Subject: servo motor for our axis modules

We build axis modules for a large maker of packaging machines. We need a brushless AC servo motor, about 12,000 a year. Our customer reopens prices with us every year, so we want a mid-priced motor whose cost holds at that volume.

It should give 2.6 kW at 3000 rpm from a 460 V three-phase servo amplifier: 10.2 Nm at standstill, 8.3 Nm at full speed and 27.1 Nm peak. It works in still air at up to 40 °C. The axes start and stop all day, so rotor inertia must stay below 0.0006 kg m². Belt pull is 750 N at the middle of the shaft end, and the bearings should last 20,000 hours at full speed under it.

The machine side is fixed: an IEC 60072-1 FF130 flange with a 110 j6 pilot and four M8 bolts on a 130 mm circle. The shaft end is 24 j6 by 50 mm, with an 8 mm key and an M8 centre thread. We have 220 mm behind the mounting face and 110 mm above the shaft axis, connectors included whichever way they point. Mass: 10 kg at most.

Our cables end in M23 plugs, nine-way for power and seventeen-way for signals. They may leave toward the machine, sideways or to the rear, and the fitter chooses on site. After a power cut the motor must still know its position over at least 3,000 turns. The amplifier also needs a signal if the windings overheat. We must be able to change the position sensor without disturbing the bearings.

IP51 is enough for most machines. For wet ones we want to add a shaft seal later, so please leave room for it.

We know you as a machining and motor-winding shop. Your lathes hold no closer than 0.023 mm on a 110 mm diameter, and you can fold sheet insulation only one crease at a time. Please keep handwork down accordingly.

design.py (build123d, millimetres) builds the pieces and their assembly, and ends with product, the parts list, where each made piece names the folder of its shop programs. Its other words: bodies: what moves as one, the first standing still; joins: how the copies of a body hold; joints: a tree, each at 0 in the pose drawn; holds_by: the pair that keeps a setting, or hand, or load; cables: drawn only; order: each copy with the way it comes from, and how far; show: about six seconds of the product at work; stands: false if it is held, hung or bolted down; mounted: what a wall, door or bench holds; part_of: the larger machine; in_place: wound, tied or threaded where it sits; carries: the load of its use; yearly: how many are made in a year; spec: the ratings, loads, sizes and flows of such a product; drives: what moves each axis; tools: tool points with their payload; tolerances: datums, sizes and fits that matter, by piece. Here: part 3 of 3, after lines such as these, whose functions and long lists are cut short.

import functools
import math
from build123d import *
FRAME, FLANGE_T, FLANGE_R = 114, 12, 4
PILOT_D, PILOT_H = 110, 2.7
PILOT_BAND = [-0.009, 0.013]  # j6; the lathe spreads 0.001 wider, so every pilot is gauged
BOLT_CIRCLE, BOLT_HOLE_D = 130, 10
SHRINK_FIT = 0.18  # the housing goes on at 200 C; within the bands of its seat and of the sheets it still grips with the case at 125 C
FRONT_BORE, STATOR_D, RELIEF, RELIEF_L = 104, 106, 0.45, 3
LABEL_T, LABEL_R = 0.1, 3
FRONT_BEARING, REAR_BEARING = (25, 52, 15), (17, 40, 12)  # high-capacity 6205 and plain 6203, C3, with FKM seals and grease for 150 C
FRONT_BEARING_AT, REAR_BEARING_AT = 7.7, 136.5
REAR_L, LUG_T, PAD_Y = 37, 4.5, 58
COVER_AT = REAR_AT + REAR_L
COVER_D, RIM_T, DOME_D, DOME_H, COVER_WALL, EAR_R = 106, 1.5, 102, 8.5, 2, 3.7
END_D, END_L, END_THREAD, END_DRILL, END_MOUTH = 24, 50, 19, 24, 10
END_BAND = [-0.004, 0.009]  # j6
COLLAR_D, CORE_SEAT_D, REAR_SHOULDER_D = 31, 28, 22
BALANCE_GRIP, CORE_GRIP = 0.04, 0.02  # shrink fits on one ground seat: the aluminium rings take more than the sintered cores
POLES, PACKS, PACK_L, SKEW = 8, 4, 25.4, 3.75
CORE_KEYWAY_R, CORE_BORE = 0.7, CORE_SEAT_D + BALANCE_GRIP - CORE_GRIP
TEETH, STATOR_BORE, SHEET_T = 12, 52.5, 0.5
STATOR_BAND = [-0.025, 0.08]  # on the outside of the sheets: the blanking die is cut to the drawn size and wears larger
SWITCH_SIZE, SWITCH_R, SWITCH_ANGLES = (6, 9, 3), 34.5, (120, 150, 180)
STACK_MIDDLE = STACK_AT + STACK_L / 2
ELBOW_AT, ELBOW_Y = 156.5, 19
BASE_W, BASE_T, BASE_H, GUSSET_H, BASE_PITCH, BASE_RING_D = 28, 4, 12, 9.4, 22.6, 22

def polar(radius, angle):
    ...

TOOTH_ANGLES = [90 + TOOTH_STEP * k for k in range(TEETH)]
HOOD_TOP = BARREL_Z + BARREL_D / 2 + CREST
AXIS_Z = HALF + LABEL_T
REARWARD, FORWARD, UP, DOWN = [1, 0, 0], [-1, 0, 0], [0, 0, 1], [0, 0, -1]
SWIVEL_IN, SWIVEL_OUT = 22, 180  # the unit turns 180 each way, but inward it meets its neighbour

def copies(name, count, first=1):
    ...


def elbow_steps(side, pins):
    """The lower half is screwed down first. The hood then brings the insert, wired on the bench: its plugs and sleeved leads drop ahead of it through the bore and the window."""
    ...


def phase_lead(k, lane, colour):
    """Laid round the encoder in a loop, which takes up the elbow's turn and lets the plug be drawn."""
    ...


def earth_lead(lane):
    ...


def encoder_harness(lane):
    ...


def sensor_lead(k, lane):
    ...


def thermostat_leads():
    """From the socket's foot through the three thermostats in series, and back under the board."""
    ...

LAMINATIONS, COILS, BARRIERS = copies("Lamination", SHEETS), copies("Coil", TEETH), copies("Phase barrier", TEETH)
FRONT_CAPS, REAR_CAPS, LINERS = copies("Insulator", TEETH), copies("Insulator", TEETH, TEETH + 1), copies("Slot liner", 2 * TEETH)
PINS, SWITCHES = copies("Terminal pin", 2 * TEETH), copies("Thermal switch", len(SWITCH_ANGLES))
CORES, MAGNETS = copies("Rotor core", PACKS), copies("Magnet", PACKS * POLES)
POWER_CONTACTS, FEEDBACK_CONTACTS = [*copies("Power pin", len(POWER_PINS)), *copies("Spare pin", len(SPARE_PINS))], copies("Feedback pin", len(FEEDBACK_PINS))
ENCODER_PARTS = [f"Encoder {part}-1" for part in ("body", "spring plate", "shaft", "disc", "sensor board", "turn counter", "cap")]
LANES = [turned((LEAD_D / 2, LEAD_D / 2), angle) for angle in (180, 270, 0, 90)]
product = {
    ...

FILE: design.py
    "joins": [
        # the sheets are bonded by their varnish
        *([a, b, "glue"] for a, b in zip(LAMINATIONS, LAMINATIONS[1:])),
        # the housing is shrunk on hot
        *([sheet, "Housing-1", "press"] for sheet in LAMINATIONS[round(RELIEF_L / SHEET_T):]),
        # the impregnating resin sets insulation, coils, thermostats and board into one block
        *([cap, sheet, "glue"] for caps, sheet in ((FRONT_CAPS, LAMINATIONS[0]), (REAR_CAPS, LAMINATIONS[-1])) for cap in caps),
        *([coil, cap, "tie"] for coil, cap in zip(2 * COILS, FRONT_CAPS + REAR_CAPS)),
        *([liner, coil, "glue"] for liner, coil in zip(LINERS, 2 * COILS)),
        *([barrier, liner, "glue"] for barrier, liner in zip(BARRIERS, LINERS)),
        *([switch, COILS[TOOTH_ANGLES.index(angle)], "glue"] for switch, angle in zip(SWITCHES, SWITCH_ANGLES)),
        *(["Connection board-1", part, "glue"] for part in (*REAR_CAPS, "Sensor socket-1")),
        *([pin, REAR_CAPS[k // 2], "press"] for k, pin in enumerate(PINS)),
        *([pin, part, "solder"] for k, pin in enumerate(PINS) for part in (COILS[k // 2], "Connection board-1")),
        ["Phase socket-1", "Connection board-1", "solder"],
        ["Phase plug-1", "Phase socket-1", "snap"], ["Sensor plug-1", "Sensor socket-1", "snap"],
        *([part, "Shaft-1", "press"] for part in ("Key-1", *CORES, *copies("Balance ring", 2), "Front bearing inner ring-1", "Rear bearing inner ring-1")),
        *([magnet, CORES[k // POLES], "glue"] for k, magnet in enumerate(MAGNETS)),
        *([part, "Magnet sleeve-1", "glue"] for part in (*MAGNETS, *copies("Balance ring", 2))),
        ["Bore circlip-1", "Front shield-1", "snap"], ["Shaft circlip-1", "Shaft-1", "snap"],
        # retaining compound keeps the locating bearing from creeping in its aluminium seat
        ["Front bearing outer ring-1", "Front shield-1", "glue"],
        *([dowel, "Housing-1", "press"] for dowel in copies("Dowel", 2)),
        ["Encoder plug-1", "Encoder sensor board-1", "press"],
        *([label, "Housing-1", "glue"] for label in (*copies("Warning label", 2), "Rating label-1")),
    ],
    "joints": [
        {"name": "shaft", "type": "hinge", "on": "stator", "moves": "rotor", "at": [FRONT_BEARING_AT + FRONT_BEARING[2] / 2, 0, AXIS_Z], "axis": REARWARD},
        {"name": "power swivel", "type": "hinge", "on": "stator", "moves": "power elbow", "at": [ELBOW_AT, ELBOW_Y, AXIS_Z + PAD_Y + BASE_H], "axis": DOWN, "range": [-SWIVEL_IN, SWIVEL_OUT], "holds_by": ["Power base-1", "Power swivel-1"]},
        {"name": "feedback swivel", "type": "hinge", "on": "stator", "moves": "feedback elbow", "at": [ELBOW_AT, -ELBOW_Y, AXIS_Z + PAD_Y + BASE_H], "axis": UP, "range": [-SWIVEL_IN, SWIVEL_OUT], "holds_by": ["Feedback base-1", "Feedback swivel-1"]},
    ],
    # With the magnets at 120 C: 10.3 N m at 9.1 A (crest) and 27.1 N m at 26.3 A. "rated" is the stall torque; 8.3 N m at 3000 rpm take 7.2 A and 330 V.
    "drives": [{"joint": "shaft", "by": ["Coil-1", "Magnet-1"], "rated": 10.2, "peak": 27.1, "speed": 18000, "brake": False}],
    "tools": [{"on": "Shaft-1", "at": [-END_L / 2, 0, AXIS_Z], "payload_kg": 76}],
    # Rails, all from the amplifier in its cabinet, which also holds the fuses, the overcurrent trip, the stop circuit and safe torque-off:
    #   460 V three-phase, 6.4 A rms (19 A at peak): power pins A, B, C, three 1.5 mm2 ETFE leads, phase plug and socket, board rings U, V, W, four coils each, star ring
    #   earth: power pin D, 1.5 mm2 lead, ring lug on the rear housing
    #   9 V 0.08 A, sine, cosine and data: feedback pins 1 to 6, 11 and 12, eight-core harness, encoder plug; its cores are drawn as one cable from the middle pin
    #   thermostat loop, 24 V 0.01 A: feedback pins 13 and 14, two leads, sensor plug and socket, three thermostats in series, one on a coil of each phase
    "cables": [
        *(phase_lead(k, LANES[k], colour) for k, colour in enumerate(("brown plastic", "black plastic", "blue plastic"))),
        earth_lead(LANES[3]),
        encoder_harness((0.7, 0.7)),
        sensor_lead(0, (-1.8, -0.7)),
        sensor_lead(1, (-0.7, -1.8)),
        *thermostat_leads(),
    ],
    "order": [
        {"put": ["Front shield-1"]},
        {"put": ["Front bearing inner ring-1", "Front bearing outer ring-1"], "from": FORWARD, "travel": 25},
        {"put": ["Bore circlip-1"], "from": FORWARD, "travel": 12},
        {"put": ["Front O-ring-1"], "from": REARWARD, "travel": 12},
        {"group": "rotor", "steps": [
            {"put": ["Shaft-1"]},
            # rings and cores are dropped on hot, at 200 C, so that they slide down the long seat without scoring it
            {"put": ["Balance ring-1"], "from": REARWARD, "travel": 140},
            {"put": ["Rotor key-1"], "from": UP, "travel": 10},
            *({"put": [core], "from": REARWARD, "travel": 140} for core in CORES),
            {"put": ["Balance ring-2"], "from": REARWARD, "travel": 35},
            # magnets and sleeve go on once all has cooled; the rear ring's chamfer leads the sleeve in
            *({"put": [magnet], "from": [0, *polar(1, k * 360 / POLES)], "travel": 10} for k, magnet in enumerate(MAGNETS)),
            {"put": ["Magnet sleeve-1"], "from": REARWARD, "travel": 140},
            {"put": ["Rear bearing inner ring-1", "Rear bearing outer ring-1"], "from": REARWARD, "travel": 30}]},
        {"put": ["@rotor"], "from": REARWARD, "travel": 75},
        {"put": ["Shaft circlip-1"], "from": FORWARD, "travel": 60},
        {"group": "stator", "steps": [
            {"put": LAMINATIONS[:1]},
            *({"put": [sheet], "from": REARWARD, "travel": 3} for sheet in LAMINATIONS[1:]),
            *({"put": side, "from": REARWARD, "travel": 110} for side in (LINERS[:TEETH], LINERS[TEETH:])),
            {"put": FRONT_CAPS, "from": FORWARD, "travel": 10},
            {"put": REAR_CAPS, "from": REARWARD, "travel": 10},
            {"put": PINS, "from": REARWARD, "travel": 8},
            # the stack is opened out on its hinges for winding, then rolled shut over the barriers and welded; it is drawn shut throughout
            {"put": COILS, "in_place": "wound"},
            {"put": BARRIERS, "from": REARWARD, "travel": 125},
            {"put": SWITCHES, "from": REARWARD, "travel": 12},
            {"put": ["Connection board-1"], "from": REARWARD, "travel": 10},
            {"put": ["Phase socket-1", "Sensor socket-1"], "from": REARWARD, "travel": 10},
            {"put": ["Housing-1"], "from": FORWARD, "travel": 125},
            {"put": ["Dowel-1"], "from": FORWARD, "travel": 8},
            {"put": ["Dowel-2"], "from": REARWARD, "travel": 8}]},
        {"put": ["@stator"], "from": REARWARD, "travel": 160},
        {"put": copies("Housing screw", 8), "from": FORWARD, "travel": 25},
        {"group": "rear end", "steps": [
            {"put": ["Rear housing-1"]},
            {"put": ["Rear O-ring-1"], "from": FORWARD, "travel": 10},
            {"put": ["Wave spring-1"], "from": FORWARD, "travel": 20}]},
        {"put": ["@rear end"], "from": REARWARD, "travel": 35},
        {"put": copies("Housing screw", 4, 9), "from": REARWARD, "travel": 50},
        *elbow_steps("Power", POWER_CONTACTS),
        *elbow_steps("Feedback", FEEDBACK_CONTACTS),
        {"put": ["Earth lug-1"], "from": REARWARD, "travel": 20},
        {"put": ["Lock washer-1"], "from": REARWARD, "travel": 20},
        {"put": ["Earth screw-1"], "from": REARWARD, "travel": 25},
        {"put": ENCODER_PARTS, "from": REARWARD, "travel": 25},
        {"put": ["Phase plug-1", "Sensor plug-1"], "from": REARWARD, "travel": 30},
        # the encoder is zeroed here, with direct current in the windings and the key up
        {"put": ["Encoder screw-1"], "from": REARWARD, "travel": 30},
        {"put": copies("Plate screw", 2), "from": REARWARD, "travel": 30},
        {"put": ["Encoder plug-1"], "path": [[0, -9, 0], [15, 0, 0]]},
        {"group": "cover", "steps": [{"put": ["Cover-1"]}, {"put": ["Cover O-ring-1"], "from": FORWARD, "travel": 8}]},
        {"put": ["@cover"], "from": REARWARD, "travel": 15},
        {"put": copies("Cover screw", 4), "from": REARWARD, "travel": 15},
        {"put": ["Key-1"], "from": UP, "travel": 8},
        {"put": ["Warning label-1"], "from": [0, -1, 0], "travel": 5},
        {"put": ["Warning label-2"], "from": [0, 1, 0], "travel": 5},
        {"put": ["Rating label-1"], "from": DOWN, "travel": 5},
    ],
    "show": [
        {"move": {"power swivel": 90, "feedback swivel": 90}, "seconds": 0.8},
        {"move": {"power swivel": 0, "feedback swivel": 0}, "seconds": 0.8},
        {"move": {"shaft": 90}, "seconds": 0.6},
        {"move": {"shaft": 180}, "seconds": 0.6},
        {"move": {"shaft": -180}, "seconds": 1.2},
        {"move": {"shaft": 1080}, "seconds": 2.5, "steady": True},
    ],
    "tolerances": {
        "Front shield": {"features": [{"at": [PILOT_D / 2, 0, -PILOT_H / 2], "size": PILOT_BAND}]},
        "Housing": {"features": [{"at": [(STATOR_D - SHRINK_FIT) / 2, 0, STACK_MIDDLE - FLANGE_T], "size": "JS7"}]},
        "Lamination": {"features": [{"at": [STATOR_D / 2, 0, SHEET_T / 2], "size": STATOR_BAND}]},
        "Shaft": {"features": [{"at": [(CORE_SEAT_D + BALANCE_GRIP) / 2, 0, STACK_MIDDLE], "size": "js5"}, {"at": [END_D / 2, 0, -END_L / 2], "size": END_BAND}]},
        "Rotor core": {"features": [{"at": [CORE_BORE / 2, 0, PACK_L / 2], "size": "JS6"}]},
    },
    "stands": False,
    "mounted": ["Front shield-1"],
    "part_of": "robot or machine axis",
    "carries": [{"on": ["Shaft-1"], "newtons": 750}],
    "spec": {
        "grams": 8600, "volts": 460, "watts": 2600, "ip": 51,
        "size": [END_L + COVER_AT + DOME_H, FRAME + 2 * LABEL_T, AXIS_Z + PAD_Y + HOOD_TOP],
        "mates": [["Front shield-1", f"PCD {BOLT_CIRCLE}"], ["Shaft-1", "M8"]],
        "loads": [{"joint": "shaft", "newton_metres": 27.1}, {"on": "Shaft-1", "newtons": 750, "way": DOWN, "at": [-END_L / 2, 0, AXIS_Z]}],
    },
}
